Our cleansing department looks after squares, parks and campus paths for several municipalities and can't fill the early driving shifts. We invite offers for a battery-powered driverless outdoor sweeper that works set routes among pedestrians, about 300 machines a year.

1. Clear a strip at least 1,050 mm wide in one pass, right up to kerbs. It must take anything from grit to 66 mm drinks cans and half-litre bottles, without raising a dust cloud.
2. Sweep for six hours on the level per charge, on a 48 V system that draws at most 2,000 W.
3. Carry 50 kg of grit or 60 litres of light litter, and 25 litres of water.
4. One person empties it. No single lift may exceed 25 kg.
5. Travel at 8 km/h. Climb ramps of 10 degrees fully laden and cross their crests.
6. Fit our gates and storage bays: at most 1,850 mm long, 1,350 mm wide and 1,350 mm high. Empty mass at most 400 kg.
7. Detect people all round, and stop when touched at nose or tail. Stop from full speed within 1 m on dry, level paving. Stop functions to PL d of ISO 13849-1.
8. Charge unattended at our existing docks. Each has two upright contact plates, 724 mm between centres and 300 mm above the ground, standing 60 mm proud of the dock's wall, and supplies 48 V at 20 A.
9. Work in rain and in air of up to 40 °C.
10. Two attendants must be able to push a dead machine aside.
11. The main sweeping element must come out in the yard without tools. Bearings, belts and fasteners must be standard trade sizes, because we tender spares separately.

---

**What ramp and shift demand**

1. *Size the drive at the mass limit.* 400 kg plus 75 kg of litter and water on 10 degrees needs 809 N, plus about 92 N of rolling resistance (2 %). On 300 mm wheels that is 901 × 0.15 / 2 = 68 N m per wheel. Six hours from a 48 V, 100 Ah pack (4.8 kWh) leaves 800 W on average.

**Sweeping wider than the body**

2. *Brushes, not suction.* Air at 20 m/s through a 600 × 70 mm mouth is 0.84 m³/s. At an assumed 2.5 kPa and 50 % efficiency that takes 4.2 kW, which empties the pack in just over an hour.

3. *One roller and two side brushes.* A 1,050 mm roller would be wider than the body, and its bearings would stand outside it, between tufts and kerb. A 596 mm roller takes the middle. Two 480 mm brushes, 720 mm apart, widen the strip to 1,200 mm and overlap the roller by 178 mm a side. A kerb pushes each brush inward by up to 23 degrees against a spring.

4. *Throw over the top, into a bin at the tail.* A forward throw would need the bin where the battery sits. An 800 W, 1,500 rpm motor drives the roller at 600 rpm through 56 and 140 mm pulleys. The tufts run at 8.8 m/s, enough for a 3.9 m rise. The bin's inlet sill is at 400 mm.

5. *A door for cans.* The front rubber must hold thrown grit in, yet let a can through. A 320 mm gap in its middle is shut by a separate flap, which a self-locking worm motor swings forward. It then clears the ground by about 72 mm, less what the rubber sags.

6. *Brushes ride on the ground by their own weight.* Slotted actuator rods only lift them. The roller rests with about 55 N, since its motor sits beyond the pivot as a counterweight. Lifting takes at most 55 × 210 / 75 = 154 N of the actuator's 500 N. A side brush unit of about 10 kg takes 98 × 285 / 165 = 170 N of the same rating.

**Getting 50 kg out by hand**

7. *Three buckets in a drawer.* One bin is a 50 kg lift, and two buckets come to about 27 kg each. Three come to about 18 kg each if they fill evenly. They stand in an airtight bin on slides rated at 100 kg. The slides fall 2 degrees toward the tail, so the bin sinks away from its top seal as it opens. A fan draws air through a pleated filter above, and a shaker cleans the pleats.

**Three wheels**

8. *One steered wheel in front.* Two front wheels would stand where the side brushes work. At 80 degrees of lock the 1,000 mm wheelbase turns about a point 176 mm from the middle of the rear axle.
   - Scrubbing the tyre at rest takes about 0.8 × 1,650 N × 0.03 m = 40 N m. The servo gives 0.64 × 100 × 0.8 = 51 N m.
   - A 1,320 N side load at the ground bends the 30 mm S355 stem at the lower bearing: 1,320 × 290 / 2,651 = 144 MPa. S355 this thick yields at 345 MPa; fatigue at the bearing's shoulder is to be worked out.

9. *A differential transaxle.* Two hub motors would need two drivers and two brakes. One 800 W motor gives 5.1 × 30 × 0.9 / 2 = 69 N m per wheel, with 110 N m at peak. Its spring-applied brake also holds the machine when power is off, and a hand lever releases it for pushing.

**Frame and skin at 300 a year**

10. *Welded steel, formed plastic.* S235 tube of 60 × 40 × 3 mm and laser-cut plate need jigs but no press tools. Covers are 3 mm ABS, vacuum formed, because injection tools for panels this size don't suit 300 sets. The bin, buckets and tank are rotomoulded HDPE, with shallow flutes that keep the walls flat.

11. *Dock force goes into the chassis, not the skin.* Both wheels at peak push with 1,470 N. If one contact takes it all, its 8 mm bracket sees 1,470 × 47 / 533 = 130 MPa.

**Power, signals and rain**

12. *One stop circuit outside the computer.* A safety relay reads the stop button, the lid and drawer switches and the rubber edges at nose and tail. It cuts the brake's coil, the drivers' torque-off inputs, the contactor and the lift supply. Two lidars and twelve sonars slow the machine first. Five cameras look round as well.

13. *Wiring.* 2,000 W at 48 V is 42 A, carried by 16 mm² leads behind a 63 A fuse. A converter supplies 24 V. Flexing cable runs to the moving arms, and a docking coupler joins the drawer's sensors. The computer sits in a gasketed box, most plugs outside it are sealed types, and a gutter catches water at the lid's seam. At 60 m³/h the vent fan carries about 20 W per kelvin, so an assumed 100 W of heat warms the air by 5 K.

**Making**

- Plate parts: laser cut, folded and tapped. Chassis parts are powder coated after welding.
- Pins, hubs, pulleys and bushes: turned. Keyways are broached.
- Rubber skirts: die cut.
- Lamp lenses: moulded in polycarbonate. Lid hinge blocks: sintered in PA12.
- Bought: wheels, motors, actuators, slides, sensors, drivers, battery, and 6204 and 30206 bearings.

**Putting it together, and getting back in**

1. Weld the chassis upside down on its deck and coat it.
2. Fit the battery tray, transaxle, steering and side arms.
3. Fit skirts, roller, belt and litter flap, then the drawer.
4. Fit battery, switchgear, upper frame and electronics, then filter, fan, tank and pump.
5. Hang the lower panels, lay most of the looms, then fit doors and lid.
6. Close the electronics box. Fit hood and lidar, and the side brushes last.

For the roller, once the lid is open, seven hand knobs free the right side door, the idler arm and the chamber door. The roller then pulls out sideways.

**Against the tender**

The changes called for in this section aren't in the model below yet. They hold up its release, and no battery is to be changed without the lifting table named last.

1. Strip: met, about 1,190 mm where the bristles touch. Kerbs: met, as they touch some 80 mm outside the skin. Cans and bottles have 6 mm to spare, but at an assumed 4 MPa the flap's free 72 mm of rubber sags about 13 mm onto them, so its clamp strip must reach lower. Pick-up and dust are to be tested.
2. Six hours: to be tested, with no reserve if sweeping takes 800 W. An ageing pack then falls short, so the load is to be worked out and the pack sized to it. 2,000 W: kept by the controller, not by the hardware, and to be tested. Traction, roller, brushes, fan and steering are rated at 2,100 W together, before losses. Each driver is therefore limited to its motor's rated power, and the computer reads the pack's load over CAN and slows the roller as it nears 2,000 W. At an assumed 85 % the other motors take 1,300 / 0.85 = 1,530 W, and the converter at full load about 400 W. That leaves 70 W on a guess, so the computer must slow traction too.
3. 50 kg of grit: there is room, about 33 litres, but even filling is to be tested. 60 litres of light litter: to be tested. The buckets hold about 74 litres to the brim, but only about 45 lie below their front lips, so the rest must heap toward the rear. Water: met for carrying, about 27 litres, but some 2.5 stay below the outlet, so just under 25 can be sprayed.
4. Lift: about 18 kg if the buckets fill evenly. The roller works litter toward the middle, so the middle bucket is to be tested. Brim-full of grit it weighs about 38 kg, so the chute needs vanes that spread the litter, and each bucket a load sensor that stops the sweeping before it reaches 25 kg; both are to be worked out.
5. Speed: met, 4,300 rpm / 30 gives 8 km/h. Ramp: met, 68 N m per wheel at the mass limit against a peak of 110 N m. The rated 69 N m leaves no reserve, so heating on long ramps is to be worked out. A 10 degree crest rises 44 mm between the axles. The chamber's steel stands 70 mm up, and the belt guard about 54 mm, or more with the roller lifted.
6. Size: met, 1,646 mm over the safety edges, 1,200 and 1,220 mm. That leaves 1,850 − 1,646 = 204 mm of length for the deeper bumpers. Mass: estimated at about 345 kg, above the 320 kg aimed at but inside the limit.
7. Missed until the front brake, bumpers and scanners named here are worked out. Stopping: the brake could give 8 N m × 30 / 0.15 m = 1,600 N, but with an empty bin the rear tyres grip for only about 1,100 N. 345 kg then takes about 0.8 m plus reaction time, so 1 m is tight and to be tested. That leaves 0.2 / 2.2 = 0.09 s for relay and brake, so the front wheel needs a brake too, with a hand release; its torque and its place in the fork are to be worked out. The relay is rated PL d, but the complete functions must be validated. The edges cover only the middle 580 mm of nose and tail, so a touch at the corners is missed. They have no overtravel, so they are a last resort at crawling speed. Bumpers round both ends, corners included, must replace them, with more travel than a stop from that speed takes. At the tail the dock allows them under 60 mm, and they must pass clear of its two plates. Their travel, mounts and switches are to be worked out. Sensors look to every side, but detection is to be tested. The lidars and sonars report only to the computer, so PL d scanners rated for outdoor use must also stop the machine through the relay, which must restart it unaided once the way is clear; their fields, docking included, are to be worked out.
8. Dock: met on position. The bracket holds by the sum above, as S235 yields at 235 MPa; the 4 mm wall behind it is to be worked out, and charging tested. A 48 V lithium iron phosphate pack fills at about 55 V, so the buyer must say whether the docks reach that.
9. Rain and heat: to be tested, once the sun's heat, left out above, is worked out.
10. Pushing: release lever fitted for the rear wheels, effort to be tested with both brakes released. Whether the dead servo lets the front wheel turn is to be worked out.
11. Roller without tools: met. Standard sizes: met for rolling bearings, belt and screws, missed for the plain bushes and pivot pins, which are turned to drawing. Catalogue bushes and clevis pins must replace them; the bushes' seats and the pins' lengths, spacers and clips are to be worked out. Only the pins on which the side brushes swing inward stay, as they are welded into their plates.

One trade-off remains. The battery lowers out from below, so changing it needs a workshop lift. The pack weighs 38 kg, so a lifting table must carry it and its tray before the screws come out. The tray's floor is 244 mm above the foot of the front wheel, so it rests on 260 mm blocks, which must come with the machine and keep the table top below the wheel.

design.py (build123d, millimetres) builds the pieces and their assembly, and ends with product, the parts list, where each made piece names the folder of its shop programs. Part 1 of 6:

FILE: design.py
"""Driverless outdoor sweeper, 1630 x 1200 x 1220. The nose is at y = 0 and it drives toward -y; +x is its left."""

import math
from contextlib import contextmanager
from functools import cache

from build123d import *


LENGTH, HEIGHT = 1630, 1220
SIDES = (1, -1)  # left, right

# ---- Skin
# Control points (x, y) of half the outline in plan, from nose to tail
PLAN = [(0, -2), (130, 4), (255, 27), (348, 84), (400, 186), (436, 350), (470, 570), (497, 830), (506, 1090),
        (501, 1300), (477, 1450), (410, 1555), (300, 1610), (150, 1628), (0, 1631)]
# Control rows of the canopy: height under the crown, front, rear, half width
CANOPY = [(500, 29, 1601, 475), (590, 33, 1597, 471), (680, 41, 1592, 466), (770, 66, 1580, 458), (855, 108, 1556, 441),
          (928, 165, 1515, 410), (985, 236, 1450, 365), (1024, 320, 1360, 302), (1043, 450, 1240, 212),
          (1047, 645, 1075, 110), (1048, 845, 895, 12)]
CROWN_Y, ROOF_FALL, CANOPY_INSET = 870, 0.11, 30
# Control rows of the lower body: height, inset from the plan, and the further inset of the chin at the nose
TUB = [(80, 4, 9), (150, 3, 9), (215, 2, 9), (265, 1, 9), (296, 0, 8), (314, 0, 6), (323, 0, 6), (330, 0, 6), (337, 0, 0), (344, 0, 0),
       (356, 0, 0), (380, 0, 0), (415, 0, 0), (448, 0, 0), (468, 0, 0), (486, 1, 0), (504, 7, 0), (519, 18, 0), (532, 33, 0),
       (545, 48, 0), (558, 63, 0)]
CHIN_FADE = (190, 330)
WALL, DRAFT, SEAM, BOND = 3, 4, 2, 0.1  # formed ABS and its draft, the gap between panels, the glue line
BELT_Z, CANOPY_Z, CHIN_Z, SILL_Z = 521, 527, 300, 100
CHIN_Y, SILL_Y, SPLIT_Y, LID_GAP, LID_SQUEEZE, LID_SEAL_DEPTH = 235, 695, 560, 5, 2, 10
LOWER_EDGE = [(-10, 0), (-10, CHIN_Z), (CHIN_Y, CHIN_Z, 300), (SILL_Y, SILL_Z, 100), (LENGTH + 10, SILL_Z), (LENGTH + 10, 0)]
HOOD_CORNER, HOOD_TAPER = (333, 112, 538), 7
ARCH_R, ARCH_FLARE, TAIL_X, SIDE_DOOR_Y = 185, 9, 322, 1066
WAIST_LIP, WAIST_SQUEEZE, WAIST_UPSTAND = 19, 2, 5
BAND_Z, BAND_H, BAND_X, BAND_T = 450, 22, 290, 8
LAMP_Y, LAMP_H, LAMP_T, LENS_WALL = (56, 272), 26, 7, 3
TAIL_LAMP_Y, TAIL_LAMP_Z = (1370, 1530), 456
SONAR_Z, SONAR_X, SONAR_Y = 398, 177, (160, 532, 1095)
DOME_Z, DOME_RING_D, DOME_HOLE = 575, 100, 80
CAMERA_Z, SIDE_CAMERA = (677, 717), (532, 638)
LIDAR_Y, LIDAR_Z, LIDAR_D, LIDAR_H, CAP_D, COLLAR_D, NECK_D = 440, 1116, 103, 99, 196, 138, 112
PUCK_AT, KNOB_AT = (-112, 1000), (735, 155)
SONAR_HOLE, CAMERA_HOLE, STUD_HOLE, LEAD_HOLE, MAST_HOLE, PANEL_NUT = 20.5, 12.3, 22.5, 14, 56, 27
CAMERA_KEY, CAMERA_KEY_AT, CAMERA_NUT, CAMERA_GASKET, CAMERA_SEAT = 3, (0, -6.5), 17, 1, 0.8  # the gasket is squeezed to the seat
LOCK_FLATS, SCREEN_PINS, SCREEN_PIN = 20, 120, 4
LAMP_LEAD_Y, TAIL_LEAD_Y, EDGE_LEAD_X, TAIL_SONAR_X = 100, 1395, -150, 385
STOP_AT, RESET_AT, LOCK_AT, REAR_CAMERA, SCREEN_AT = (170, 790), (-170, 790), (0, 645), (0, 695), (0, 765)  # on the tail
VENT_FAN_AT, VENT_HOLE, VENT_FLANGE, VENT_BED = (-170, 696), 100, 124, 0.5  # on the tail
TAIL_EDGE_Z, TAIL_TIES, TAIL_TIE_Z = 350, (235, 80, -80), 325
GUTTER_Y, GUTTER_DEPTH, GUTTER_END = (538, 580, 592), 24, 830
HANDLE_Z, HANDLE_SLOT = 448, (130, 34)
CONTACT_AT, CONTACT_Y, CONTACT_D, CONTACT_HOLE = (362, 300), 1535, 36, 40

# ---- Stock
THIN, SHEET, PLATE, STOUT, THICK, HEAVY = 2, 3, 4, 6, 8, 10
FOAM, FOAM_GAP, PAD = 12, 8, 60  # squeezed by a third: pads of EPDM sponge (25 kPa), bin seals of open-cell polyurethane (4 kPa)
BATTERY_PAD = (40, 20, 10)  # solid EPDM of 60 Shore A, squeezed to the same gap
WELD_NUTS = {5: (9, 4, 7), 6: (10, 5, 8)}  # DIN 929: across flats, height and hole for each thread
NUT_HOLE = {d: sizes[2] for d, sizes in WELD_NUTS.items()}
TUBE_W, TUBE_H, TUBE_WALL, POST, BAR_W, BAR_T = 40, 60, 3, 30, 20, 10

# ---- Chassis
DECK_Z, BAY_X, BAY_TOP, BAY_END = 459, 307, 585, 1552
DECK_TOP, RAIL_Z, RAIL_X = DECK_Z + STOUT, DECK_Z - TUBE_H, BAY_X + PLATE
RAIL_Y, CROSS_Y = (170, 1500), (190, 360, 680)
DECK = [(170, 52, 300), (315, 108, 120), (372, 260, 300), (425, 600, 900), (458, 980, 900), (450, 1300, 500), (395, 1505, 30)]
TRAY_BOLTS = [(s * 200, y) for s in SIDES for y in CROSS_Y[1:]]
HATCH_Y = (CROSS_Y[1] + TUBE_W / 2, CROSS_Y[2] - TUBE_W / 2)
SHROUD_Y, SHROUD_KNEE, BULKHEAD_Y, CHAMBER_Z, CHUTE_Y = 765, 262, 1078, 70, 925
THROAT_Z, THROAT_SCREW_Z = 100, 113  # a bottle passes under the front wall
GATE_X, GATE_LAP, GATE_HINGE, GATE_RANGE = 160, 12, (737, 113), 80  # the gap that the litter flap shuts
GATE_SCREWS, GATE_SCREW_Z, GATE_BAR, GATE_PLAY, GATE_FLAT = (-135, -45, 45, 135), 87, 30, {1: 0.5, -1: 3.5}, 3
GATE_MOTOR_SCREWS = [(9, 14), (-31, 14), (-31, -14)]  # y and z from the hinge
DOOR_Y, DOOR_TOP, DOOR_GAP, DOOR_KNOBS = (778, 1072), 310, 0.6, [(748, 235, 0), (880, 340, -90), (1040, 340, -90)]
INLET, INLET_FOAM, SEAL_W = (-255, 255, 400, 555), 25, 14
CHUTE_TOP, CHEEK_Y, CHEEK_TAB, CHEEK_Z = INLET[3] - 5, 955, 25, 370
SKIRT_Z, SKIRT_SCREW_Z, STRIP_W, FLAP_SCREWS, SKIRT_SCREWS = 5, CHAMBER_Z + 13, 20, (-270, -90, 90, 270), (-130, -55, 55, 130)
STUB_NOTCH = (30, -4)  # half the width, and the floor from the row of screws
GROMMET_HOLE, SIDE_GROMMETS, BROOM_GROMMET = 38, [(262, 140), (385, 545), (392, 1020)], (272, 765)
DECK_GROMMETS = [(s * x, y) for s in SIDES for x, y in SIDE_GROMMETS] + [BROOM_GROMMET]
LUG_H, LUG_GAP, EYE_W, PIN_D = 26, 19, 18, 8
PIN_GRIP, END_PLAY, VENT_D, VENT_AT = LUG_GAP + 2 * PLATE, 0.8, 4.5, 40
SIDE_FLOAT, BROOM_FLOAT, ROD_TIP = 17, 25, 8
CLIP_GROOVES = {8: (6, 0.8), 12: (9, 1.15)}  # DIN 6799: diameter and width for each pin

# ---- Steering and front wheel
FRONT_Y, FRONT_R, FRONT_W, FRONT_RIM = 275, 125, 78, 170
FORK_X, FORK_W, CROWN_Z, STEER_RANGE = 51, 64, 262, 80
HEAD_Z, HEAD_BOLTS, HEAD_FLANGE, HEAD_PILOT = 276, 100, 11, 72
REDUCER_BOLTS, REDUCER_FLANGE, SERVO_H = 84, 8, 209
TAPER = (30, 62, 17.25)  # bearing 30206
TAPER_Z = (286, 350)
BALL, BALL_SHOULDER = (20, 47, 14), 41  # bearing 6204
SEAT_PRESS = 0.015  # N7 on an outer ring
STEM_TOP, STEM_KEY_Z, STEM_KEY, KEY = 434, 414, (6, 32), (6, 20)
STEM_END, STEM_RELIEF, AXLE_THREAD = 18, (27.6, 4), (10, 20)

# ---- Traction
REAR_Y, REAR_R, REAR_W, REAR_RIM, TRACK = 1275, 150, 100, 205, 820
SADDLE_Z, SADDLE_BOLTS, AXLE_PAD = 185, 96, 15
HUB_X, HUB_BORE, HUB_FLANGE, HUB_SPIGOT, RIM_WEB, WHEEL_BOLTS = 356, 20, 14, 6, 5, 85
HUB_WASHER = (13, 35, 5)  # DIN 6340

# ---- Side brushes, drawn lifted; lowered, they tilt forward onto the ground
BRUSH_X, BRUSH_Y, BRUSH_R, BRUSH_TIP_Z, BRUSH_TOP, DISC_D, DISC_T, TUFTS = 360, 330, 240, 42, 163, 266, 16, 90
GUARD_D, GUARD_H, GUARD_T, GUARD_R, GUARD_HOLE = 170, 30, 1.5, 6, 41
ARM_Z, ARM_W, ARM_PIVOT, ARM_PIN_D, HANGER_END = 206, 100, (615, 300), 12, 28
SWING_Z, SWING_R, SWING_IN = 198, 160, 23  # the plate that carries the gearmotor gives way inward
KNUCKLE_D, KNUCKLE_BORE, KNUCKLE_TUBE, KNUCKLE_H = 16, 20, 29.5, 44
PEG_D, PEG_L, PEG_NECK, PEG_GROOVE, PEG_GROOVE_W, SWING_STOP_R = 9.5, 30, 6.5, 24, 3.2, 80
SPRING_X, SPRING_L, SPRING_FREE, SPRING_D, SPRING_WIRE, SPRING_COILS = 64, 88, 68, 17, 2.2, 20
GEARMOTOR_BOLTS, BRUSH_BOLTS, BRUSH_SHAFT, BRUSH_SPIGOT, BRUSH_HUB_L = 62, 80, (14, 5), 10, 38
LIFT_X, SIDE_LIFT_Y = 378, 450
SIDE_LIFT = (-3, 7.5)  # degrees up and down; down, the leading 155 degrees of the bristles bend on the ground
SIDE_TOUCH = 4.5  # degrees down, at which the leading bristles meet the ground
SIDE_CLOSED, BROOM_CLOSED = 188, 255  # the actuators at their inner end switches, from the eye to the far end of the slot

# ---- Roller broom
BROOM, BROOM_R, BROOM_W, CORE_D, HEX, SOCKET = (925, 140), 140, 596, 90, 25, 55
HEX_PLAY, ROLLER_PLAY, STUB_NOSE = 0.5, 2, (12, 15)  # across the flats, and at each end; the nose's tip and length
BROOM_PIVOT, BROOM_MOTOR, BROOM_PIN, BROOM_LIFT_Y, MOTOR_TRAVEL = (715, 160), (614, 160), (715, 285), 915, 11
BROOM_LIFT = (-12, 16)  # degrees: 43 down for worn tufts and hollows, 59 up
CROSS_D, CROSS_BOLTS, BROOM_ARM_X, MOTOR_BOLTS, HOUSING_BOLTS = 35, 18, 321, 130, 72
PULLEY_X, PULLEY_D, PULLEY_W, GROOVE_Z = BROOM_ARM_X + 34, (56, 140), 24, 8
CROSS_THREAD, END_THREAD, MOTOR_SHAFT, GROOVE_DEPTH = 16, (6, 16), 19, 11
MOTOR_WASHER = (6.4, 12, 1.6)  # ISO 7089; bridges a slot of the drive arm
CROSS_DOWELS, DOWEL, DOWEL_DEPTH, DOWEL_HOLE = 22, (6, 20), 13, 6.1
GUARD_POSTS, BACKING_POST_L, GUARD_POST_L, GUARD_DEPTH, GUARD_ROOM = [(765, 158), (820, 152)], 20, 45, 52, 9

# ---- Bin, filter and water
BIN_Y, BIN_X, BIN_Z, BIN_WALL = (1098, 1353, 1553), (279, 301), (80, 234, 540, BAY_TOP - FOAM_GAP), 4
RIDGE_H, HEEL_Z = 21, 115
LITTER_KG, BUCKETS, BUCKET_W, BUCKET_GAP, BUCKET_WALL, BUCKET_RIM = 50, 3, 181, 2, 3, 8
RUNNER, RUNNER_AT, RUNNER_SCREWS, RUNNER_TRAVEL = (450, 53, 19), (1322, 500), (-195, -65, 65, 195), 500
RUNNER_FALL = 2  # degrees toward the tail, so that the bin sinks away from its top seal
DRAWER_X, DRAWER_Y, DRAWER_Z, TAIL_STAY_X, TAIL_STAY_H = BAY_X - RUNNER[2], BIN_Y[2] + SHEET, 410, 205, 50
LATCH_Y = DRAWER_Y + 0.5
FILTER_Y, FILTER, FILTER_FLANGE, FILTER_KNOBS = 1304, (580, 400, 80), (666, 470, 6), (640, 300)
FILTER_WINDOW, FILTER_COVER_H, FAN_Y, FAN_INLET, FAN_BOLTS = (520, 360), 135, 1325, 100, 140
COVER_Z = BAY_TOP + PLATE + FILTER_FLANGE[2] + THICK
FAN_Z, FAN_OUTLET, DUCT_D, DUCT_X, DUCT_BEND, DUCT_LAP = COVER_Z + FILTER_COVER_H + WALL, (135, -63, 44), 70, 378, 90, 30
SHAKER_Y, SHAKER_SPAN, SHAKER_SOCKET = 1235, FILTER[0] - 24, (-150, 100)
LATCH_X, LATCH_Z, KEEPER, KEEPER_D, HOOK_R = 150, 612, (0, 610.5), 9.5, 32
CARRIER_Z, CARRIER_W = (300, 425), 110
TANK, TANK_Y, TANK_WALL, FILLER_AT, FILLER_D, OUTLET_D = (440, 220, 300), 833, 4, (-334, -64), 50, 16
SPOUT_W, SPOUT_H, TANK_STRAP_Y = 92, 60, 851
PUMP_AT, NOZZLE_AT, LANCE, FLUTE_D, FLUTE_OFF, TANK_PLAY = (-385, 905), (208, 135), 150, 70, 30, 2.5

# ---- Upper frame and lid
POST_X, POST_Y, POST_TOP, FOOT_BOLTS, MAST_D, MAST_TOP = 285, (490, 680), 945, 76, 50, LIDAR_Z - 3
HINGE_X, HINGE = 262, (POST_Y[1], POST_TOP + POST + LUG_H)
STRUT_TOP, STRUT_FOOT, LID_RANGE = (800, 965), (905, DECK_TOP + LUG_H), 55
MAST_SCREW, SET_SCREWS, DOG_HOLE, MAST_GROMMET, COLLAR_H, LIDAR_BOLTS, CAP_BOLTS = 6, (30, 150), 4.1, 32, 23.5, 84, 70
SEAM_STRAP = (215, 305, 370, 460)
BRACKET_W, TUB_REACH, COWL_REACH, COWL_LEAN, FOOT_DOWN, FOOT_UP, STAY_W = 40, 66, 40, 2.8, 45, 110, 45

# ---- Electrics
BATTERY, STRAP_X, STRAP_Y, BATTERY_POLES, POLE_H = (520, 268, 210), 215, (327, 713), [(90, -95), (-90, -95)], 12
FEED_POSTS, FEED_Z, RING_T, TERMINAL_WASHERS = [(-54, -22), (54, 22), (-54, 4)], 36, 1, (1.6, 1.5)
TRAY_Z, TRAY_Y, TIE_MOUNT, TIE_MOUNT_H, LID_MOUNTS = 558, (440, 680), 25, 6, [(-190, 900), (-180, 1150), (-160, 1380)]
CAN = ("CANH", "CANL")
SHELF_Z, SHELF, SHELF_Y, MOUNTS, MOUNT_H, BOX_H = 716, (524, 335), 547.5, (430, 110), 20, 115
BOX_SCREWS, BOX_GASKET, BOX_SEAT = (502, 240), 3, 2  # the gasket is squeezed to the seat
ENTRY_Y, ENTRIES = 668, {"lid": (-170, 9), "sensors": (-75, 12), "supply": (40, 7), "body": (115, 15)}  # into the box: x, and the bore of the seal
SHELF_FAN_AT, SHELF_FAN, SHELF_FAN_SCREWS, SHELF_FAN_PLUG = (10, 535), (120, 25), 105, (-70, -35)
RELAY_AT, RESISTOR_AT, RELAY_EARS = (-150, 227), (-150, 290), 128
BOARD, BOARD_AT, BOARD_SCREWS, BOARD_LIFT = (170, 110), (118, 480), (160, 100), 10
SWITCHGEAR_X, SWITCHGEAR_Y, STUD_PITCH, STUD_Z = 140, (310, 150), 36, 30
ISOLATOR_X, ISOLATOR_AT = POST_X + POST / 2 + STOUT, (610, 765)
SWITCH_EARS, BLOCK_EARS, MOTOR_EARS, STRAP_EARS = 84, 150, 120, TANK[0] + 48
EAR_T, UNIT_FLANGE, BOARD_T = 5, 4.5, 1.6
GUARD_EARS, LID_SWITCH_Y, DRAWER_SWITCH = 36, 1272, (1528, 435)
COUPLER_X, COUPLER_NOSE, COUPLER_OFF = 258, (8, 18, 3), 9  # the nose: width, height, how far it goes in; its middle stands off the wall
FUSE_BLOCK_AT, SPEAKER_AT, DOME_BACK, DOME_FOOT, DOME_BOLTS = (655, 682), (-130, 135), 122, (60, 30), 76
# Bought units on the shelf: size, place, and 1 on top or -1 underneath
UNITS = {"Computer": ((200, 130, 60), (-100, 480), 1), "Traction driver": ((160, 80, 48), (100, 560), -1),
         "Broom driver": ((160, 80, 48), (-100, 560), -1), "Brush driver": ((120, 70, 35), (130, 450), -1),
         "Converter": ((120, 70, 35), (-130, 450), -1), "Sonar hub": ((120, 70, 35), (0, 450), -1)}
# Sockets of the body board: place, plug, and the net of each pin
BOARD_SOCKETS = {"J1": ((-64, 44), "Mini-Fit 2x1", ["+24V_IN", "GND"]),
                 "J2": ((-78, 2), "Micro-Fit 2x2", ["+24V_COMPUTER", "GND", "CANH", "CANL"]),
                 "J3": ((-46, 44), "JST XH 4", ["+24V_AUX", "GND", "CANH", "CANL"]),
                 "J4": ((52, 44), "Micro-Fit 2x3", ["+24V_AUX", "LAMP_L", "+24V_AUX", "TAIL", "+24V_SHAKER", "SHAKER"]),
                 "J5": ((-27, 44), "Micro-Fit 2x5", ["+24V_AUX", "LAMP_R", "+24V_AUX", "TAIL", "+24V_PUMP", "PUMP", "FLAP_A", "FLAP_B", "+24V_AUX", "GND"]),
                 "J6": ((31, 44), "JST XH 5", ["+24V_SAFETY", "GND", "SAFE", "RUN", "BRAKE_OFF"]),
                 "J7": ((0, 44), "Micro-Fit 2x8", [net for tag in "LRB" for net in (f"LIFT_{tag}_A", f"LIFT_{tag}_B", "POT_REF", f"LIFT_{tag}_POT", "GND")]),
                 "J8": ((-79, 24), "JST PH 4", ["+24V_LIDAR", "GND", "+24V_LIDAR", "GND"])}


# ======== Features; each acts on the piece that is being built
CUT, KEEP = Mode.SUBTRACT, Mode.INTERSECT
X, Y, Z = Vector(1, 0, 0), Vector(0, 1, 0), Vector(0, 0, 1)


def level(z):
    """Sketch plane (x, y), facing +z."""
    return Plane.XY.offset(z)


def side(x):
    """Sketch plane (y, z), facing +x."""
    return Plane.YZ.offset(x)


def front(y):
    """Sketch plane (x, z), facing -y."""
    return Plane.XZ.offset(-y)


def polar(r, angle, centre=(0, 0)):
    return (centre[0] + r * math.cos(math.radians(angle)), centre[1] + r * math.sin(math.radians(angle)))


def circle_of(d, count, start=45, centre=(0, 0)):
    return [polar(d / 2, start + k * 360 / count, centre) for k in range(count)]


def grid_of(w, h, centre=(0, 0)):
    return [(centre[0] + i * w / 2, centre[1] + j * h / 2) for i in SIDES for j in SIDES]


def rect(u0, u1, v0, v1, r=0):
    return [(u0, v0, r), (u1, v0, r), (u1, v1, r), (u0, v1, r)]


def outline(corners):
    """The face inside corners (u, v) or (u, v, radius)."""
    spots, marks = [Vector(*c[:2]) for c in corners], []
    for k, (corner, at) in enumerate(zip(corners, spots)):
        a, b = (spots[k - 1] - at).normalized(), (spots[(k + 1) % len(spots)] - at).normalized()
        if len(corner) < 3 or not corner[2]:
            marks.append([at])
            continue
        half = math.radians(a.get_angle(b)) / 2
        reach = corner[2] / math.tan(half)
        marks.append([at + a * reach, at + (a + b).normalized() * corner[2] * (1 / math.sin(half) - 1), at + b * reach])
    edges = []
    for before, mark in zip(marks[-1:] + marks, marks):
        if (before[-1] - mark[0]).length > 1e-6:
            edges.append(Edge.make_line(before[-1], mark[0]))
        if len(mark) == 3:
            edges.append(Edge.make_three_point_arc(*mark))
    return Face(Wire(edges))


def pad(plane, corners, depth, mode=Mode.ADD):
    """Extrudes an outline."""
    extrude(plane * outline(corners), amount=depth, dir=plane.z_dir, mode=mode)


def boss(plane, d, depth, at=((0, 0),), mode=Mode.ADD):
    """Extrudes circles."""
    with BuildSketch(plane) as sketch:
        with Locations(*at):
            Circle(d / 2)
    extrude(sketch.sketch, amount=depth, dir=plane.z_dir, mode=mode)


def holes(plane, d, depth, at=((0, 0),)):
    boss(plane, d, depth, at, CUT)


def slots(plane, length, width, depth, at=((0, 0),), angle=0, mode=CUT):
    with BuildSketch(plane) as sketch:
        with Locations(*at):
            SlotOverall(length, width, rotation=angle)
    extrude(sketch.sketch, amount=depth, dir=plane.z_dir, mode=mode)


def grille(plane, d, depth, centre=(0, 0)):
    """Slots that fill a circle; no finger passes them."""
    width, pitch = 7, 10
    count = int(d / pitch)
    for v in ((k - (count - 1) / 2) * pitch for k in range(count)):
        slots(plane, round(math.sqrt((d - width) ** 2 - 4 * v * v)) + width, width, depth, [(centre[0], centre[1] + v)])


def hexagon(plane, across, depth, mode=Mode.ADD):
    pad(plane, circle_of(across / math.cos(math.pi / 6), 6, 0), depth, mode)


def turned(profile, plane=Plane.XY, mode=Mode.ADD):
    """Revolves corners (diameter, z) or (diameter, z, radius) about the plane's normal."""
    section = Plane.XZ * outline([(c[0] / 2, *c[1:]) for c in profile])
    revolve(plane * section, Axis(plane.origin, plane.z_dir), mode=mode)


def bend_radius(t):
    return t if t < THICK else 1.5 * t


def folded(plane, path, t, width):
    """Bent sheet of thickness t on the left of a path."""
    spots, r = [Vector(*p) for p in path], bend_radius(t)
    ways = [(b - a).normalized() for a, b in zip(spots, spots[1:])]
    near, far = [], []
    for at, a, b in zip(spots, ways[:1] + ways, ways + ways[-1:]):
        turn, off = a.cross(b).Z, at + Z.cross(a + b) * t / (1 + a.dot(b))
        radii = (0, 0) if abs(turn) < 1e-9 else (r + t, r) if turn > 0 else (r, r + t)
        near.append((at.X, at.Y, radii[0]))
        far.append((off.X, off.Y, radii[1]))
    pad(plane, near + far[::-1], width)


def box_tube(w, h, wall, length):
    """Hollow section along z from 0."""
    with BuildSketch() as section:
        RectangleRounded(w, h, 2 * wall)
        RectangleRounded(w - 2 * wall, h - 2 * wall, wall, mode=CUT)
    extrude(section.sketch, amount=length)


def aim(at, way, across=None):
    """The place at a point with its z along way, and its x along across."""
    way = Vector(way).normalized()
    across = Vector(across) if across is not None else X if abs(way.Z) > 0.9 else Z.cross(way)
    return Location(Plane(at, across - way * across.dot(way), way))


def stepped(outside, bore=(), z=0, edge=0.5):
    """A turned body from z upward: (diameter, length) of each step outside and in the bore, with its outer corners chamfered."""
    def run(steps):
        at, spots = z, []
        for d, length in steps:
            spots += [Vector(d / 2, at), Vector(d / 2, at + length)]
            at += length
        return spots

    spots = run(outside) + run(bore or [(0, sum(length for _, length in outside))])[::-1]
    corners = []
    for before, at, after in zip(spots[-1:] + spots, spots, spots[1:] + spots[:1]):
        a, b = before - at, after - at
        size = min(edge, a.length / 2, b.length / 2) if at.X and b.cross(a).Z > 0 else 0
        corners += [at + a.normalized() * size, at + b.normalized() * size] if size else [at]
    turned([(2 * p.X, p.Y) for p in corners])


def keyway(d, width, z0, z1):
    """The slot in a hub, toward +x, DIN 6885."""
    pad(level(z0), rect(0, d / 2 + width / 2 - 0.2, -width / 2, width / 2), z1 - z0, CUT)


def key_on(d, width, length, z, mode=Mode.ADD):
    """A key in a shaft along z, toward +x, or its seat, DIN 6885 A."""
    slots(side(d / 2 - width / 2 - 0.5), length, width, width, [(0, z)], 90, mode)


THREADS = {}  # of bought units
PITCH = {3: 0.5, 4: 0.7, 5: 0.8, 6: 1, 8: 1.25, 10: 1.5, 12: 1.75, 22: 1.5, 30: 1.5}


def threaded(name, plane, d, depth, at=((0, 0),), male=False):
    """Tapped holes or threaded studs of a bought unit."""
    boss(plane, d, depth, at, Mode.ADD if male else CUT)
    THREADS.setdefault(name, []).extend({"male": male, "d": d, "pitch": PITCH[d], "from": plane.from_local_coords((*p, 0)),
                                         "to": plane.from_local_coords((*p, depth))} for p in at)


# ======== Skin
def blend(rows, steps, closed=False):
    """Rows along the cubic B-spline that the given rows control."""
    beyond = lambda a, b: [2 * u - v for u, v in zip(a, b)]
    rows = [rows[-1], *rows, *rows[:2]] if closed else [beyond(rows[0], rows[1]), *rows, beyond(rows[-1], rows[-2])]
    spans = [(k, i / steps) for k in range(len(rows) - 3) for i in range(steps)] + [(len(rows) - 4, 1)] * (not closed)
    weights = lambda s: ((1 - s) ** 3, 3 * s**3 - 6 * s * s + 4, -3 * s**3 + 3 * s * s + 3 * s + 1, s**3)
    return [[sum(w * v for w, v in zip(weights(s), column)) / 6 for column in zip(*rows[k:k + 4])] for k, s in spans]


def tangent(ring, k):
    return (ring[(k + 1) % len(ring)] - ring[k - 1]) * 8 - (ring[(k + 2) % len(ring)] - ring[k - 2])


@cache
def plan_ring(inset=0):
    ring = [Vector(*p) for p in blend(PLAN + [(-x, y) for x, y in PLAN[-2:0:-1]], 3, closed=True)]
    return [p + Z.cross(tangent(ring, k)).normalized() * inset for k, p in enumerate(ring)]


def ring_wire(ring):
    return Wire([Edge.make_spline(ring, periodic=True, parameters=list(range(len(ring) + 1)))])


def lofted(rings, depth, nose):
    """The solid through rings, or the one that lies depth inside it; that one runs past the rings at open ends, but stays depth under a flat crown.

    For pieces of the nose, the rings close at the tail."""
    inner = []
    for i, ring in enumerate(rings):
        below, above, row = rings[max(i - 1, 0)], rings[min(i + 1, len(rings) - 1)], []
        end = (i == len(rings) - 1) - (i == 0)
        flat = (ring[len(ring) // 3] - ring[0]).cross(ring[-len(ring) // 3] - ring[0]).normalized()
        for k, p in enumerate(ring):
            rise = sum((v.normalized() for v in (above[k] - p, p - below[k]) if v.length), Vector()).normalized()
            shift = rise.cross(tangent(ring, k)).normalized() * depth
            if end and depth:
                shift = shift + rise * (end - shift.dot(flat)) / rise.dot(flat) if rise.dot(flat) > 0.3 else flat * -depth
            row.append(p + shift)
        start = nose * len(row) // 2
        inner.append(row[start:] + row[:start])
    return Solid.make_loft([ring_wire(ring) for ring in inner])


@cache
def canopy(depth=0, nose=False):
    """The upper body; its roof falls toward the tail."""
    base, rings = plan_ring(CANOPY_INSET), []
    widest = max(p.X for p in base)
    for z, y0, y1, half in blend(CANOPY, 3):
        fall = ROOF_FALL * (z - CANOPY[0][0]) / (CANOPY[-1][0] - CANOPY[0][0])
        along = [y0 + (p.Y - CANOPY_INSET) / (LENGTH - 2 * CANOPY_INSET) * (y1 - y0) for p in base]
        rings.append([Vector(p.X * half / widest, y, z + fall * (CROWN_Y - y)) for p, y in zip(base, along)])
    return lofted(rings, depth, nose)


@cache
def tub(depth=0, nose=False):
    """The lower body, with its shoulder, the stepped chin and the flares round the wheel arches."""
    def fade(v, v0, v1):
        s = min(max((v - v0) / (v1 - v0), 0), 1)
        return 1 - s * s * (3 - 2 * s)

    def flare(y, z):
        return ARCH_FLARE * fade(math.hypot(y - REAR_Y, z - REAR_R), ARCH_R - 70, ARCH_R + 110)

    return lofted([[p + (q - p) * (inset + chin * fade(p.Y, *CHIN_FADE) - flare(p.Y, z)) + Z * z
                    for p, q in zip(plan_ring(), plan_ring(1))] for z, inset, chin in blend(TUB, 2)], depth, nose)


@cache
def shell(body, nose=False):
    return body(0, nose).cut(body(WALL, nose))


@cache
def on_skin(body, start, way, depth=0):
    """Where a ray from inside leaves a body: a place whose z is the outward normal."""
    hits = body(depth).find_intersection_points(Axis(start, way))
    at, normal = max(hits, key=lambda hit: hit[0].dot(Vector(way)))
    return aim(at, normal if normal.dot(Vector(way)) > 0 else -normal)


def flank(body, s, y, z, depth=0):
    return on_skin(body, (0, y, z), (s, 0, 0), depth)


def end(body, way, x, z, depth=0):
    """On the nose (way -1) or the tail (way 1)."""
    return on_skin(body, (x, CROWN_Y, z), (0, way, 0), depth)


def roof(x, y, depth=0):
    return on_skin(canopy, (x, y, CANOPY_Z), (0, 0, 1), depth)


def upright(place, z=None):
    """The same place with its z level, and its y up; z moves it to that height."""
    at, normal = place.position, Plane(place).z_dir
    return aim((at.X, at.Y, at.Z if z is None else z), (normal.X, normal.Y, 0))


def seated(body, place, corners, gap=BOND):
    """The place moved along its z until the first of these points (x, y, z) lies a glue line inside the panel."""
    way, spots = Plane(place).z_dir, [(place * Pos(*c)).position for c in corners]
    return place * Pos(0, 0, min((on_skin(body, tuple(p - way * 60), tuple(way), WALL).position - p).dot(way) for p in spots) - gap)


def sonar_places(s):
    """Nose, corner, front flank, rear flank, tail."""
    return [end(tub, -1, s * SONAR_X, SONAR_Z), *(flank(tub, s, y, SONAR_Z) for y in SONAR_Y), end(tub, 1, s * TAIL_SONAR_X, SONAR_Z)]


def port(place, d):
    """A hole square to the skin."""
    holes(Plane(place).offset(-12), d, 24)


def camera_holes(*places):
    """Diameter and places of the notches for the cameras' keys, and of the holes for their necks."""
    return [(CAMERA_KEY, [place * Pos(*CAMERA_KEY_AT) for place in places]), (CAMERA_HOLE, places)]


def lid_holes():
    tail = lambda at: end(canopy, 1, *at)
    return [(STUD_HOLE, [roof(0, CROWN_Y), roof(*PUCK_AT), *map(tail, (STOP_AT, RESET_AT, SCREEN_AT))]),
            (SCREEN_PIN + 0.2, [tail(SCREEN_AT) * Pos(*at) for at in ear_holes((0, 0), SCREEN_PINS)]), *camera_holes(tail(REAR_CAMERA))]


def ports(groups):
    for d, places in groups:
        for place in places:
            port(place, d)


def double_d(d, flats):
    """A circle with two upright flats."""
    x, y = flats / 2, math.sqrt(d * d - flats * flats) / 2
    a, b = (Edge.make_three_point_arc((s * x, s * y), (0, s * d / 2), (-s * x, s * y)) for s in SIDES)
    return Face(Wire([a, Edge.make_line(a @ 1, b @ 0), b, Edge.make_line(b @ 1, a @ 0)]))


def lock_cutout():
    """The standard cut-out of a quarter-turn lock, 22.5 x 20.2."""
    return double_d(STUD_HOLE, LOCK_FLATS + 0.2)


def hood_edge(s):
    """The plane of the seam beside the hood, facing outward. It holds the direction 45 degrees up from straight ahead."""
    out, back = polar(1, HOOD_TAPER)
    return Plane((s * HOOD_CORNER[0], *HOOD_CORNER[1:]), x_dir=(0, -1, 1), z_dir=X * s * out + (Y + Z).normalized() * back)


def ribbon(inner, outer, z, height, mode=Mode.ADD):
    """An upright strip all round the lower body, between two distances outside its plan."""
    face = Face(ring_wire(plan_ring(-outer)), [ring_wire(plan_ring(-inner))])
    extrude(Pos(0, 0, z - height / 2) * face, amount=height, dir=Z, mode=mode)


def make_hood():
    with BuildPart() as hood:
        add(shell(canopy, nose=True))
        pad(level(CANOPY_Z), rect(-400, 400, 0, SPLIT_Y), 600, KEEP)
        for s in SIDES:
            pad(hood_edge(s), rect(-900, 900, -900, 900), 300, CUT)
        holes(front(60), DOME_HOLE, 60, [(0, DOME_Z)])
        ports(camera_holes(*(end(canopy, -1, 0, z) for z in CAMERA_Z)))
        holes(level(1000), MAST_HOLE, 120, [(0, LIDAR_Y)])
    return hood.part


@cache
def make_left_pillar():
    with BuildPart() as pillar:
        add(shell(canopy))
        pad(level(CANOPY_Z), rect(200, 500, 0, SPLIT_Y), 600, KEEP)
        pad(hood_edge(1).offset(SEAM), rect(-900, 900, -900, 900), -300, CUT)
        ports(camera_holes(flank(canopy, 1, *SIDE_CAMERA)))
    return pillar.part


def mirrored(piece):
    with BuildPart() as other:
        add(piece.mirror(Plane.YZ))
    return other.part


def make_right_pillar():
    return mirrored(make_left_pillar())


def make_lid():
    with BuildPart() as lid:
        add(shell(canopy))
        pad(level(CANOPY_Z), rect(-500, 500, SPLIT_Y + LID_GAP, LENGTH), 600, KEEP)
        ports(lid_holes())
        port(end(canopy, 1, *VENT_FAN_AT), VENT_HOLE)
        extrude(end(canopy, 1, *LOCK_AT) * lock_cutout(), amount=12, both=True, mode=CUT)
    return lid.part


@cache
def make_left_seam_bead():
    with BuildPart() as bead:
        add(shell(canopy))
        pad(level(CANOPY_Z), rect(200, 500, 0, SPLIT_Y), 600, KEEP)
        pad(hood_edge(1), rect(-900, 900, -900, 900), SEAM, KEEP)
    return bead.part


def make_right_seam_bead():
    return mirrored(make_left_seam_bead())


def make_lid_seal():
    """Stuck under the lid's front edge; its lip fills the gap and is squeezed against hood and pillars."""
    edge = SPLIT_Y + LID_GAP
    with BuildPart() as rebate:
        pad(level(CANOPY_Z - 5), rect(-510, 510, edge, edge + 20), 610)
        add(canopy(WALL + BOND), mode=CUT)
    with BuildPart() as seal:
        pad(level(CANOPY_Z), rect(-500, 500, SPLIT_Y - LID_SQUEEZE, edge + 12), 600)
        add(canopy(), mode=KEEP)
        add(canopy(LID_SEAL_DEPTH), mode=CUT)
        add(rebate.part, mode=CUT)
    return seal.part


def make_lid_gutter():
    """A channel under the seam. It catches what runs off the raised lid, and sheds it at the flanks."""
    lip, back, foot = GUTTER_Y
    with BuildPart() as trough:
        pad(level(CANOPY_Z), rect(-510, 510, lip + THIN, back - THIN), 600)
        add(canopy(GUTTER_DEPTH - THIN), mode=CUT)
    with BuildPart() as over_lip:
        pad(level(CANOPY_Z), rect(-510, 510, lip - 5, lip + 5), 600)
        add(canopy(2 * WALL + BOND), mode=CUT)
    with BuildPart() as under_foot:
        pad(level(CANOPY_Z), rect(-510, 510, back, foot + 5), 600)
        add(canopy(2 * WALL + BOND), mode=KEEP)
    with BuildPart() as gutter:
        pad(level(GUTTER_END), rect(-500, 500, lip, foot), 300)
        add(canopy(WALL + BOND), mode=KEEP)
        for room in (canopy(GUTTER_DEPTH), trough.part, over_lip.part, under_foot.part):
            add(room, mode=CUT)
    return gutter.part


def vent_seat():
    return end(canopy, 1, *VENT_FAN_AT) * Pos(0, 0, VENT_BED)


def make_vent_bead():  # beds the vent fan's flat flange on the curved lid
    seat = Plane(vent_seat())
    with BuildPart() as bead:
        boss(seat, VENT_FLANGE - 2, -15)
        holes(seat, VENT_HOLE + 2, -15)
        add(canopy(), mode=CUT)
    return bead.part


def waist_seal(y0, y1):
    """Stuck round the canopy's lower edge. Its lip laps over the rim of the lower panels, so that rain runs off outside."""
    lip = CANOPY_Z - BELT_Z + WAIST_SQUEEZE
    with BuildPart() as seal:
        ribbon(-CANOPY_INSET - 2, -WAIST_LIP, CANOPY_Z - lip / 2, lip)
        ribbon(-CANOPY_INSET, 2 - CANOPY_INSET, CANOPY_Z, 2 * WAIST_UPSTAND)
        pad(level(0), rect(-520, 520, y0, y1), 600, KEEP)
        holes(front(60), DOME_RING_D, 60, [(0, DOME_Z)])
    return seal.part


def make_cowl_waist_seal():
    return waist_seal(0, SPLIT_Y)


def make_lid_waist_seal():
    return waist_seal(SPLIT_Y + 1, LENGTH)


def lower_edge():
    """Cuts away what lies below the chin, the sill and the slope between them."""
    pad(side(-600), LOWER_EDGE, 1200, CUT)


def make_fascia():
    with BuildPart() as fascia:
        add(shell(tub, nose=True))
        pad(level(SILL_Z), rect(-520, 520, -10, SPLIT_Y), BELT_Z - SILL_Z, KEEP)  # ends under the lid's seam, so that it comes off its tool
        lower_edge()
        for s in SIDES:
            for place in sonar_places(s)[:3]:
                port(place, SONAR_HOLE)
            port(flank(tub, s, LAMP_LEAD_Y, BAND_Z), LEAD_HOLE)
        port(end(tub, -1, EDGE_LEAD_X, BAND_Z), LEAD_HOLE)
    return fascia.part


@cache
def make_left_side_door():
    """Carries no wires, and comes off by three knobs, two of them under the lid: the way to roller and belt."""
    with BuildPart() as door:
        add(shell(tub))
        pad(level(0), rect(TAIL_X, 540, SPLIT_Y + SEAM, SIDE_DOOR_Y), BELT_Z, KEEP)
        port(flank(tub, 1, *KNOB_AT), 7)
        lower_edge()
    return door.part


def make_right_side_door():
    return mirrored(make_left_side_door())


@cache
def make_left_side_panel():
    with BuildPart() as panel:
        add(shell(tub))
        pad(level(SILL_Z), rect(TAIL_X + SEAM, 540, SIDE_DOOR_Y + SEAM, LENGTH), BELT_Z - SILL_Z, KEEP)
        slots(side(400), 4 * ARCH_R, 2 * ARCH_R, 150, [(REAR_Y, REAR_R - ARCH_R)], 90)
        for place in sonar_places(1)[3:]:
            port(place, SONAR_HOLE)
        port(flank(tub, 1, TAIL_LEAD_Y, TAIL_LAMP_Z), LEAD_HOLE)
        holes(front(LENGTH), CONTACT_HOLE, LENGTH - CONTACT_Y, [CONTACT_AT])
    return panel.part


def make_right_side_panel():
    return mirrored(make_left_side_panel())


def reversing_sonars():
    return [end(tub, 1, s * SONAR_X, SONAR_Z) for s in SIDES]


def tail_holes():
    return [(SONAR_HOLE, reversing_sonars()), (LEAD_HOLE, [end(tub, 1, EDGE_LEAD_X, TAIL_EDGE_Z)])]


def make_tail_panel():  # the front of the bin drawer
    with BuildPart() as panel:
        add(shell(tub))
        pad(level(SILL_Z), rect(-TAIL_X + 1, TAIL_X - 1, 1500, LENGTH + 10), BELT_Z - SILL_Z, KEEP)
        slots(front(LENGTH + 10), *HANDLE_SLOT, 30, [(0, HANDLE_Z)])
        ports(tail_holes())
    return panel.part


def edge_band(name, y, z):
    """A rubber band with two contact strips in it, which a touch presses together."""
    with BuildPart() as band:
        ribbon(BOND, BAND_T, z, BAND_H)
        pad(level(0), rect(-BAND_X, BAND_X, y - 100, y + 100), BELT_Z, KEEP)
        sockets(name)
    return band.part


def make_safety_edge():
    return edge_band("Safety edge", 0, BAND_Z)


def make_tail_edge():
    return edge_band("Tail edge", LENGTH, TAIL_EDGE_Z)


def lamp_plane(span, z):
    """The plane through the ends of a corner lamp on the left, facing outward, and the distance between them."""
    a, b = (flank(tub, 1, y, z).position for y in span)
    return Plane((a + b) / 2, x_dir=b - a, z_dir=(b - a).cross(Z)), (b - a).length


def lamp_body(span, z, margin, inner, outer):
    plane, length = lamp_plane(span, z)
    with BuildPart() as body:
        ribbon(inner, outer, z, 2 * LAMP_H)
        with BuildSketch(plane.offset(-10)) as face:
            SlotOverall(length - 2 * margin, LAMP_H - 2 * margin)
        extrude(face.sketch, amount=70, taper=0.7, mode=KEEP)
    return body.part


def lens(span, z):
    outside, room = lamp_body(span, z, 0, BOND, LAMP_T), lamp_body(span, z, LENS_WALL, -2, LAMP_T - LENS_WALL)
    with BuildPart() as cover:
        add(outside)
        add(room, mode=CUT)
    return cover.part


def make_lamp_lens():
    return lens(LAMP_Y, BAND_Z)


def make_tail_lens():
    return lens(TAIL_LAMP_Y, TAIL_LAMP_Z)


def led_strip(name, span, z):
    body = lamp_body(span, z, 6, BOND, 3)
    with BuildPart() as strip:
        add(body)
        sockets(name)
    return strip.part


def make_lamp_strip():
    return led_strip("Lamp strip", LAMP_Y, BAND_Z)


def make_tail_strip():
    return led_strip("Tail strip", TAIL_LAMP_Y, TAIL_LAMP_Z)


def lid_block(eye, width):
    """An eye on a foot that is bonded under the roof."""
    (y, z), under = eye, canopy(WALL + BOND)
    pad(level(900), rect(HINGE_X - 30, HINGE_X + 25, y - 35, y + 35, 8), 200)
    add(under.moved(Pos(0, 0, -6)), mode=CUT)
    pad(side(HINGE_X - width / 2), [(y - 36, z + 110), (y - 12, z - 13, 12), (y + 12, z - 13, 12), (y + 36, z + 110)], width)
    add(under, mode=KEEP)
    holes(side(HINGE_X - width), PIN_D + 0.3, 2 * width, [eye])


@cache
def make_left_seam_strap():  # bonds the hood to the pillar
    with BuildPart() as strap:
        pad(level(900), rect(*SEAM_STRAP), 200)
        add(canopy(WALL + BOND), mode=KEEP)
        add(canopy(2 * WALL + BOND), mode=CUT)
    return strap.part


def make_right_seam_strap():
    return mirrored(make_left_seam_strap())


@cache
def make_left_hinge_block():
    with BuildPart() as block:
        lid_block(HINGE, EYE_W)
    return block.part


@cache
def make_left_strut_fork():
    y, z = STRUT_TOP
    with BuildPart() as fork:
        lid_block(STRUT_TOP, PIN_GRIP)
        pad(side(HINGE_X - 5.5), rect(y - 40, y + 40, z - 30, z + 15), 11, CUT)
    return fork.part


def make_right_hinge_block():
    return mirrored(make_left_hinge_block())


def make_right_strut_fork():
    return mirrored(make_left_strut_fork())


# ======== Chassis, one MIG weldment
def make_rail():
    with BuildPart() as rail:
        box_tube(TUBE_W, TUBE_H, TUBE_WALL, RAIL_Y[1] - RAIL_Y[0])
        corner = bracket_hole(cowl_brackets(1)[1], COWL_REACH)
        holes(front(-TUBE_H / 2), 24, -TUBE_H, [(0, round(corner[1]) - RAIL_Y[0])])  # the way to a cowl screw
    return rail.part


def frame_tube(length, size=(TUBE_W, TUBE_H, TUBE_WALL)):
    with BuildPart() as tube:
        box_tube(*size, length)
        holes(front(size[1] / 2), VENT_D, 2 * size[2], [(0, VENT_AT)])  # vent for welding
    return tube.part


def make_cross_tube():
    return frame_tube(2 * RAIL_X)


def make_axle_post():
    return frame_tube(RAIL_Z - SADDLE_Z - HEAVY)


def make_saddle():
    with BuildPart() as saddle:
        pad(level(0), rect(-TUBE_W / 2, TUBE_W / 2, -65, 65, 4), HEAVY)
        holes(level(0), 10, HEAVY, circle_of(SADDLE_BOLTS, 2, 90))
    return saddle.part


def make_hanger():
    with BuildPart() as hanger:
        box_tube(TUBE_W, TUBE_H, TUBE_WALL, DECK_Z - ARM_PIVOT[1] + HANGER_END)
        holes(side(-TUBE_W), 25, 2 * TUBE_W, [(0, HANGER_END)])
    return hanger.part


def make_pivot_tube():
    length = ARM_W - 4 * PLATE
    with BuildPart() as tube:
        stepped([(24.8, length)], [(16, length)], -length / 2)
    return tube.part


def make_steering_plate():
    with BuildPart() as plate:
        pad(level(0), rect(-110, 110, -105, 105, 6), HEAVY)
        holes(level(0), HEAD_PILOT + 0.3, HEAVY)
        holes(level(0), 8, HEAVY, circle_of(HEAD_BOLTS, 4, 0))
        holes(level(0), 6, HEAVY, grid_of(REDUCER_BOLTS, REDUCER_BOLTS))
    return plate.part


@cache
def tub_brackets(s):
    """Three on the fascia, two on the side door, three on the side panel."""
    z = DECK_TOP - FOOT_DOWN / 2
    spots = [end(tub, -1, s * x, z) for x in (100, 250)] + [flank(tub, s, y, z) for y in (485, 620, 965, 1140, 1345, 1440)]
    return [seated(tub, upright(p, DECK_TOP), grid_of(BRACKET_W, FOOT_DOWN - SHEET, (0, -(FOOT_DOWN + SHEET) / 2))) for p in spots]


@cache
def cowl_brackets(s):
    """One on the hood, two on the pillar; then the lid's, which stands on a buffer, and the one for its magnet."""
    z = CANOPY_Z + 25
    spots = [end(canopy, -1, s * 175, z), *(flank(canopy, s, y, z) for y in (215, 405, 1190, LID_SWITCH_Y))]
    foot = lambda base: [(e * BRACKET_W / 2, *polar(up, -COWL_LEAN)) for e in SIDES for up in (CANOPY_Z - base + 0.5, FOOT_UP)]
    return [seated(canopy, upright(p, base), foot(base), gap) for p, base, gap in zip(spots, [DECK_TOP] * 3 + [DECK_TOP + MOUNT_H] * 2, [BOND] * 4 + [0])]


@cache
def stay_place(s):
    ends = [(e * STAY_W / 2, y) for e in SIDES for y in (-THICK, KNOB_AT[1] - DECK_TOP - 14)]
    return seated(tub, upright(flank(tub, s, *KNOB_AT), DECK_TOP), ends)


def bracket_hole(place, reach):
    at = (place * Pos(0, 0, -reach)).position
    return at.X, at.Y


def ear_holes(at, pitch):
    return circle_of(pitch, 2, 0, at)


def cowl_screws(s):
    return [bracket_hole(p, COWL_REACH) for p in cowl_brackets(s)[:3]] + [(s * DOME_FOOT[0] / 2, DOME_BACK + DOME_FOOT[1])]


def guard_seats():
    """Where the switches of lid and drawer sit."""
    return [aim((*bracket_hole(cowl_brackets(-1)[4], COWL_REACH), DECK_TOP), Z, Y), aim((-BAY_X, *DRAWER_SWITCH), X, Z)]


def coupler_seats():
    """Where the halves of the drawer's coupler sit: on the left wall, and on the drawer's back."""
    return aim((BAY_X, *DRAWER_SWITCH), -X, Z), aim((COUPLER_X, DRAWER_Y, DRAWER_SWITCH[1]), Y, Z)


def guard_holes(place, depth, lead=LEAD_HOLE):
    holes(Plane(place), lead, -depth)
    holes(Plane(place), 4, -depth, ear_holes((0, 0), GUARD_EARS))


def make_deck():
    half = DECK + [(RAIL_X, DECK[-1][1]), (RAIL_X, CHUTE_Y), (BAY_X - 20, CHUTE_Y), (BAY_X - 20, CHUTE_Y + 28)]
    with BuildPart() as deck:
        pad(level(0), half + [(-c[0], *c[1:]) for c in half[::-1]], STOUT)
        pad(level(0), rect(-62, 62, FRONT_Y - 62, FRONT_Y + 62, 8), STOUT, CUT)
        pad(level(0), rect(-BATTERY[0] / 2 - 1, BATTERY[0] / 2 + 1, *HATCH_Y, 3), STOUT, CUT)
        holes(level(0), GROMMET_HOLE, STOUT, DECK_GROMMETS)
        holes(level(0), DUCT_D + 0.4, STOUT, [(DUCT_X, FAN_Y + FAN_OUTLET[1])])
        guard_holes(Pos(0, 0, -DECK_Z) * guard_seats()[0], STOUT)
        for s in SIDES:
            holes(level(0), 12.5, STOUT, [(s * NOZZLE_AT[0], NOZZLE_AT[1])])
            holes(level(0), 6, STOUT, [*(bracket_hole(p, TUB_REACH) for p in (*tub_brackets(s), stay_place(s))),
                                       bracket_hole(cowl_brackets(s)[3], COWL_REACH),
                                       *(p for y in POST_Y for p in circle_of(FOOT_BOLTS, 2, 90, (s * POST_X, y))),
                                       *((s * STRAP_X, y) for y in STRAP_Y), (s * STRAP_EARS / 2, TANK_STRAP_Y)])
            holes(level(0), 7, STOUT, cowl_screws(s))
        holes(level(0), 5, STOUT, [*(p for y in SWITCHGEAR_Y for p in ear_holes((SWITCHGEAR_X, y), SWITCH_EARS)),
                                   *ear_holes(SPEAKER_AT, SWITCH_EARS), *circle_of(MOTOR_EARS, 2, 90, PUMP_AT),
                                   *ear_holes(RELAY_AT, RELAY_EARS), *ear_holes(RESISTOR_AT, RELAY_EARS)])
    return deck.part


def runner_screws():
    return [polar(u, -RUNNER_FALL, RUNNER_AT) for u in RUNNER_SCREWS]

def side_plate(heel):
    """A wall of the broom chamber, the chute and the bin bay; heel is how far it reaches behind the bulkhead."""
    nose = CROSS_Y[2] + TUBE_W / 2
    pad(side(0), [(nose, DECK_Z), (nose, 200, 20), (686, 180, 20), (686, 140, 20), (745, CHAMBER_Z, 20), (BULKHEAD_Y + heel, CHAMBER_Z, 6),
                  (BULKHEAD_Y + heel, 215, 30), (1345, 215, 40), (BAY_END, 400, 40), (BAY_END, BAY_TOP), (BULKHEAD_Y - 20, BAY_TOP),
                  (CHUTE_Y + 1, DECK_TOP + 5), (CHUTE_Y + 1, DECK_Z)], PLATE)
    holes(side(0), 42.2, PLATE, [BROOM_PIVOT])
    holes(side(0), 5.5, PLATE, runner_screws())


def beside_roller():
    """The slot in which a stub of the roller swings, and the holes for a skirt."""
    swing = math.dist(BROOM, BROOM_PIVOT)
    start = math.degrees(math.atan2(BROOM[1] - BROOM_PIVOT[1], BROOM[0] - BROOM_PIVOT[0]))
    with BuildSketch(side(0)) as slot:
        SlotArc(Edge.make_three_point_arc(*(polar(swing, start + a, BROOM_PIVOT) for a in (BROOM_LIFT[0], 0, BROOM_LIFT[1]))), 34)
    extrude(slot.sketch, amount=PLATE, dir=X, mode=CUT)
    holes(side(0), NUT_HOLE[5], PLATE, [(BROOM[0] + y, SKIRT_SCREW_Z) for y in SKIRT_SCREWS])


def doorway(gap, sill):
    y0, y1, top = DOOR_Y[0] + gap, DOOR_Y[1] - gap, DOOR_TOP - gap
    return [(y0, sill), (y1, sill), (y1, top, 20), (y0 + DOOR_TOP - SHROUD_KNEE, top, 20), (y0, SHROUD_KNEE - gap, 20)]


def make_left_side_plate():
    with BuildPart() as plate:
        side_plate(17)
        beside_roller()
        guard_holes(Pos(-BAY_X, 0, 0) * coupler_seats()[0], PLATE, LEAD_HOLE + 2)
    return plate.part


def make_right_side_plate():
    with BuildPart() as plate:
        side_plate(25)
        pad(side(0), doorway(0, 0), PLATE, CUT)
        holes(side(0), NUT_HOLE[6], PLATE, [knob[:2] for knob in DOOR_KNOBS])
        guard_holes(Pos(RAIL_X, 0, 0) * guard_seats()[1], PLATE)
    return plate.part


def make_broom_door():
    """With the side door, the idler arm and this door off, all by hand knobs, the roller pulls out to the right."""
    with BuildPart() as door:
        pad(side(0), doorway(DOOR_GAP, CHAMBER_Z), PLATE)
        beside_roller()
    return door.part


def make_door_tab():
    with BuildPart() as tab:
        pad(side(0), rect(-14, 48, -15, 15, 6), SHEET)
        holes(side(0), 6.6, SHEET)
    return tab.part


CHUTE_KNEE = SHROUD_Y + CHUTE_TOP - SHROUD_KNEE


def chute_roof(y):
    return min(SHROUD_KNEE + y - SHROUD_Y, CHUTE_TOP)


def make_shroud():
    """Front wall of the broom chamber and roof of the chute, which levels out just under the top of the inlet."""
    with BuildPart() as shroud:
        folded(side(-BAY_X), [(SHROUD_Y, THROAT_Z), *((y, chute_roof(y)) for y in (SHROUD_Y, CHUTE_KNEE, BULKHEAD_Y))], SHEET, 2 * BAY_X)
        holes(front(SHROUD_Y), NUT_HOLE[5], SHEET, [(x, THROAT_SCREW_Z) for x in FLAP_SCREWS])
    return shroud.part


@cache
def make_left_cheek():
    """Narrows the chute to the width of the inlet."""
    fold, toe = Vector(BAY_X, CHEEK_Y), Vector(INLET[1], BULKHEAD_Y - 0.5)
    along, length, tab_top = (toe - fold).normalized(), (toe - fold).length, chute_roof(CHEEK_Y - CHEEK_TAB) - 1
    under_roof = [(u, chute_roof(CHEEK_Y + u * along.Y) - 1.5) for u in (3, (CHUTE_KNEE - CHEEK_Y) / along.Y, length + 5)]
    with BuildPart() as cheek:
        folded(level(CHEEK_Z), [(BAY_X, CHEEK_Y - CHEEK_TAB), fold, toe], THIN, CHUTE_TOP - CHEEK_Z)
        pad(Plane(fold, along, along.cross(Z)).offset(-30), [(-40, tab_top), (3, tab_top), *under_roof, (length + 5, BAY_TOP), (-40, BAY_TOP)], 60, CUT)
    return cheek.part


def make_right_cheek():
    return mirrored(make_left_cheek())


def make_bulkhead():
    with BuildPart() as wall:
        pad(front(0), rect(-BAY_X, BAY_X, CHAMBER_Z, BAY_TOP), -SHEET)
        pad(front(0), rect(*INLET, 15), -SHEET, CUT)
        holes(front(0), NUT_HOLE[5], -SHEET, [(x, SKIRT_SCREW_Z) for x in FLAP_SCREWS])
    return wall.part


def make_filter_floor():
    """Roof of the bin bay; its rear flange carries the bin latches and the keeper of the lid lock."""
    x, y0, y1 = FILTER_FLANGE[0] / 2, FILTER_Y - FILTER_FLANGE[1] / 2, FILTER_Y + FILTER_FLANGE[1] / 2
    back, (w, l) = LATCH_Y, (v / 2 for v in FILTER_WINDOW)
    half = [(x, y0, 20), (x, y1, 45), (LATCH_X + 35, y1, 4), (LATCH_X + 35, back + 5)]
    with BuildPart() as floor:
        folded(side(-x), [(y0, BAY_TOP), (back, BAY_TOP), (back, BAY_TOP + 45)], PLATE, 2 * x)
        pad(level(BAY_TOP), half + [(-c[0], *c[1:]) for c in half[::-1]], 60, KEEP)
        pad(level(BAY_TOP), rect(-w, w, FILTER_Y - l, FILTER_Y + l, 15), PLATE, CUT)
        holes(level(BAY_TOP), NUT_HOLE[6], PLATE, grid_of(*FILTER_KNOBS, (0, FILTER_Y)))
        holes(front(back), 6.6, PLATE, [KEEPER, *((s * LATCH_X, LATCH_Z) for s in SIDES)])
    return floor.part


def make_keeper():
    with BuildPart() as pin:
        stepped([(KEEPER_D, 25), (6.4, PLATE)], z=-25)
    return pin.part
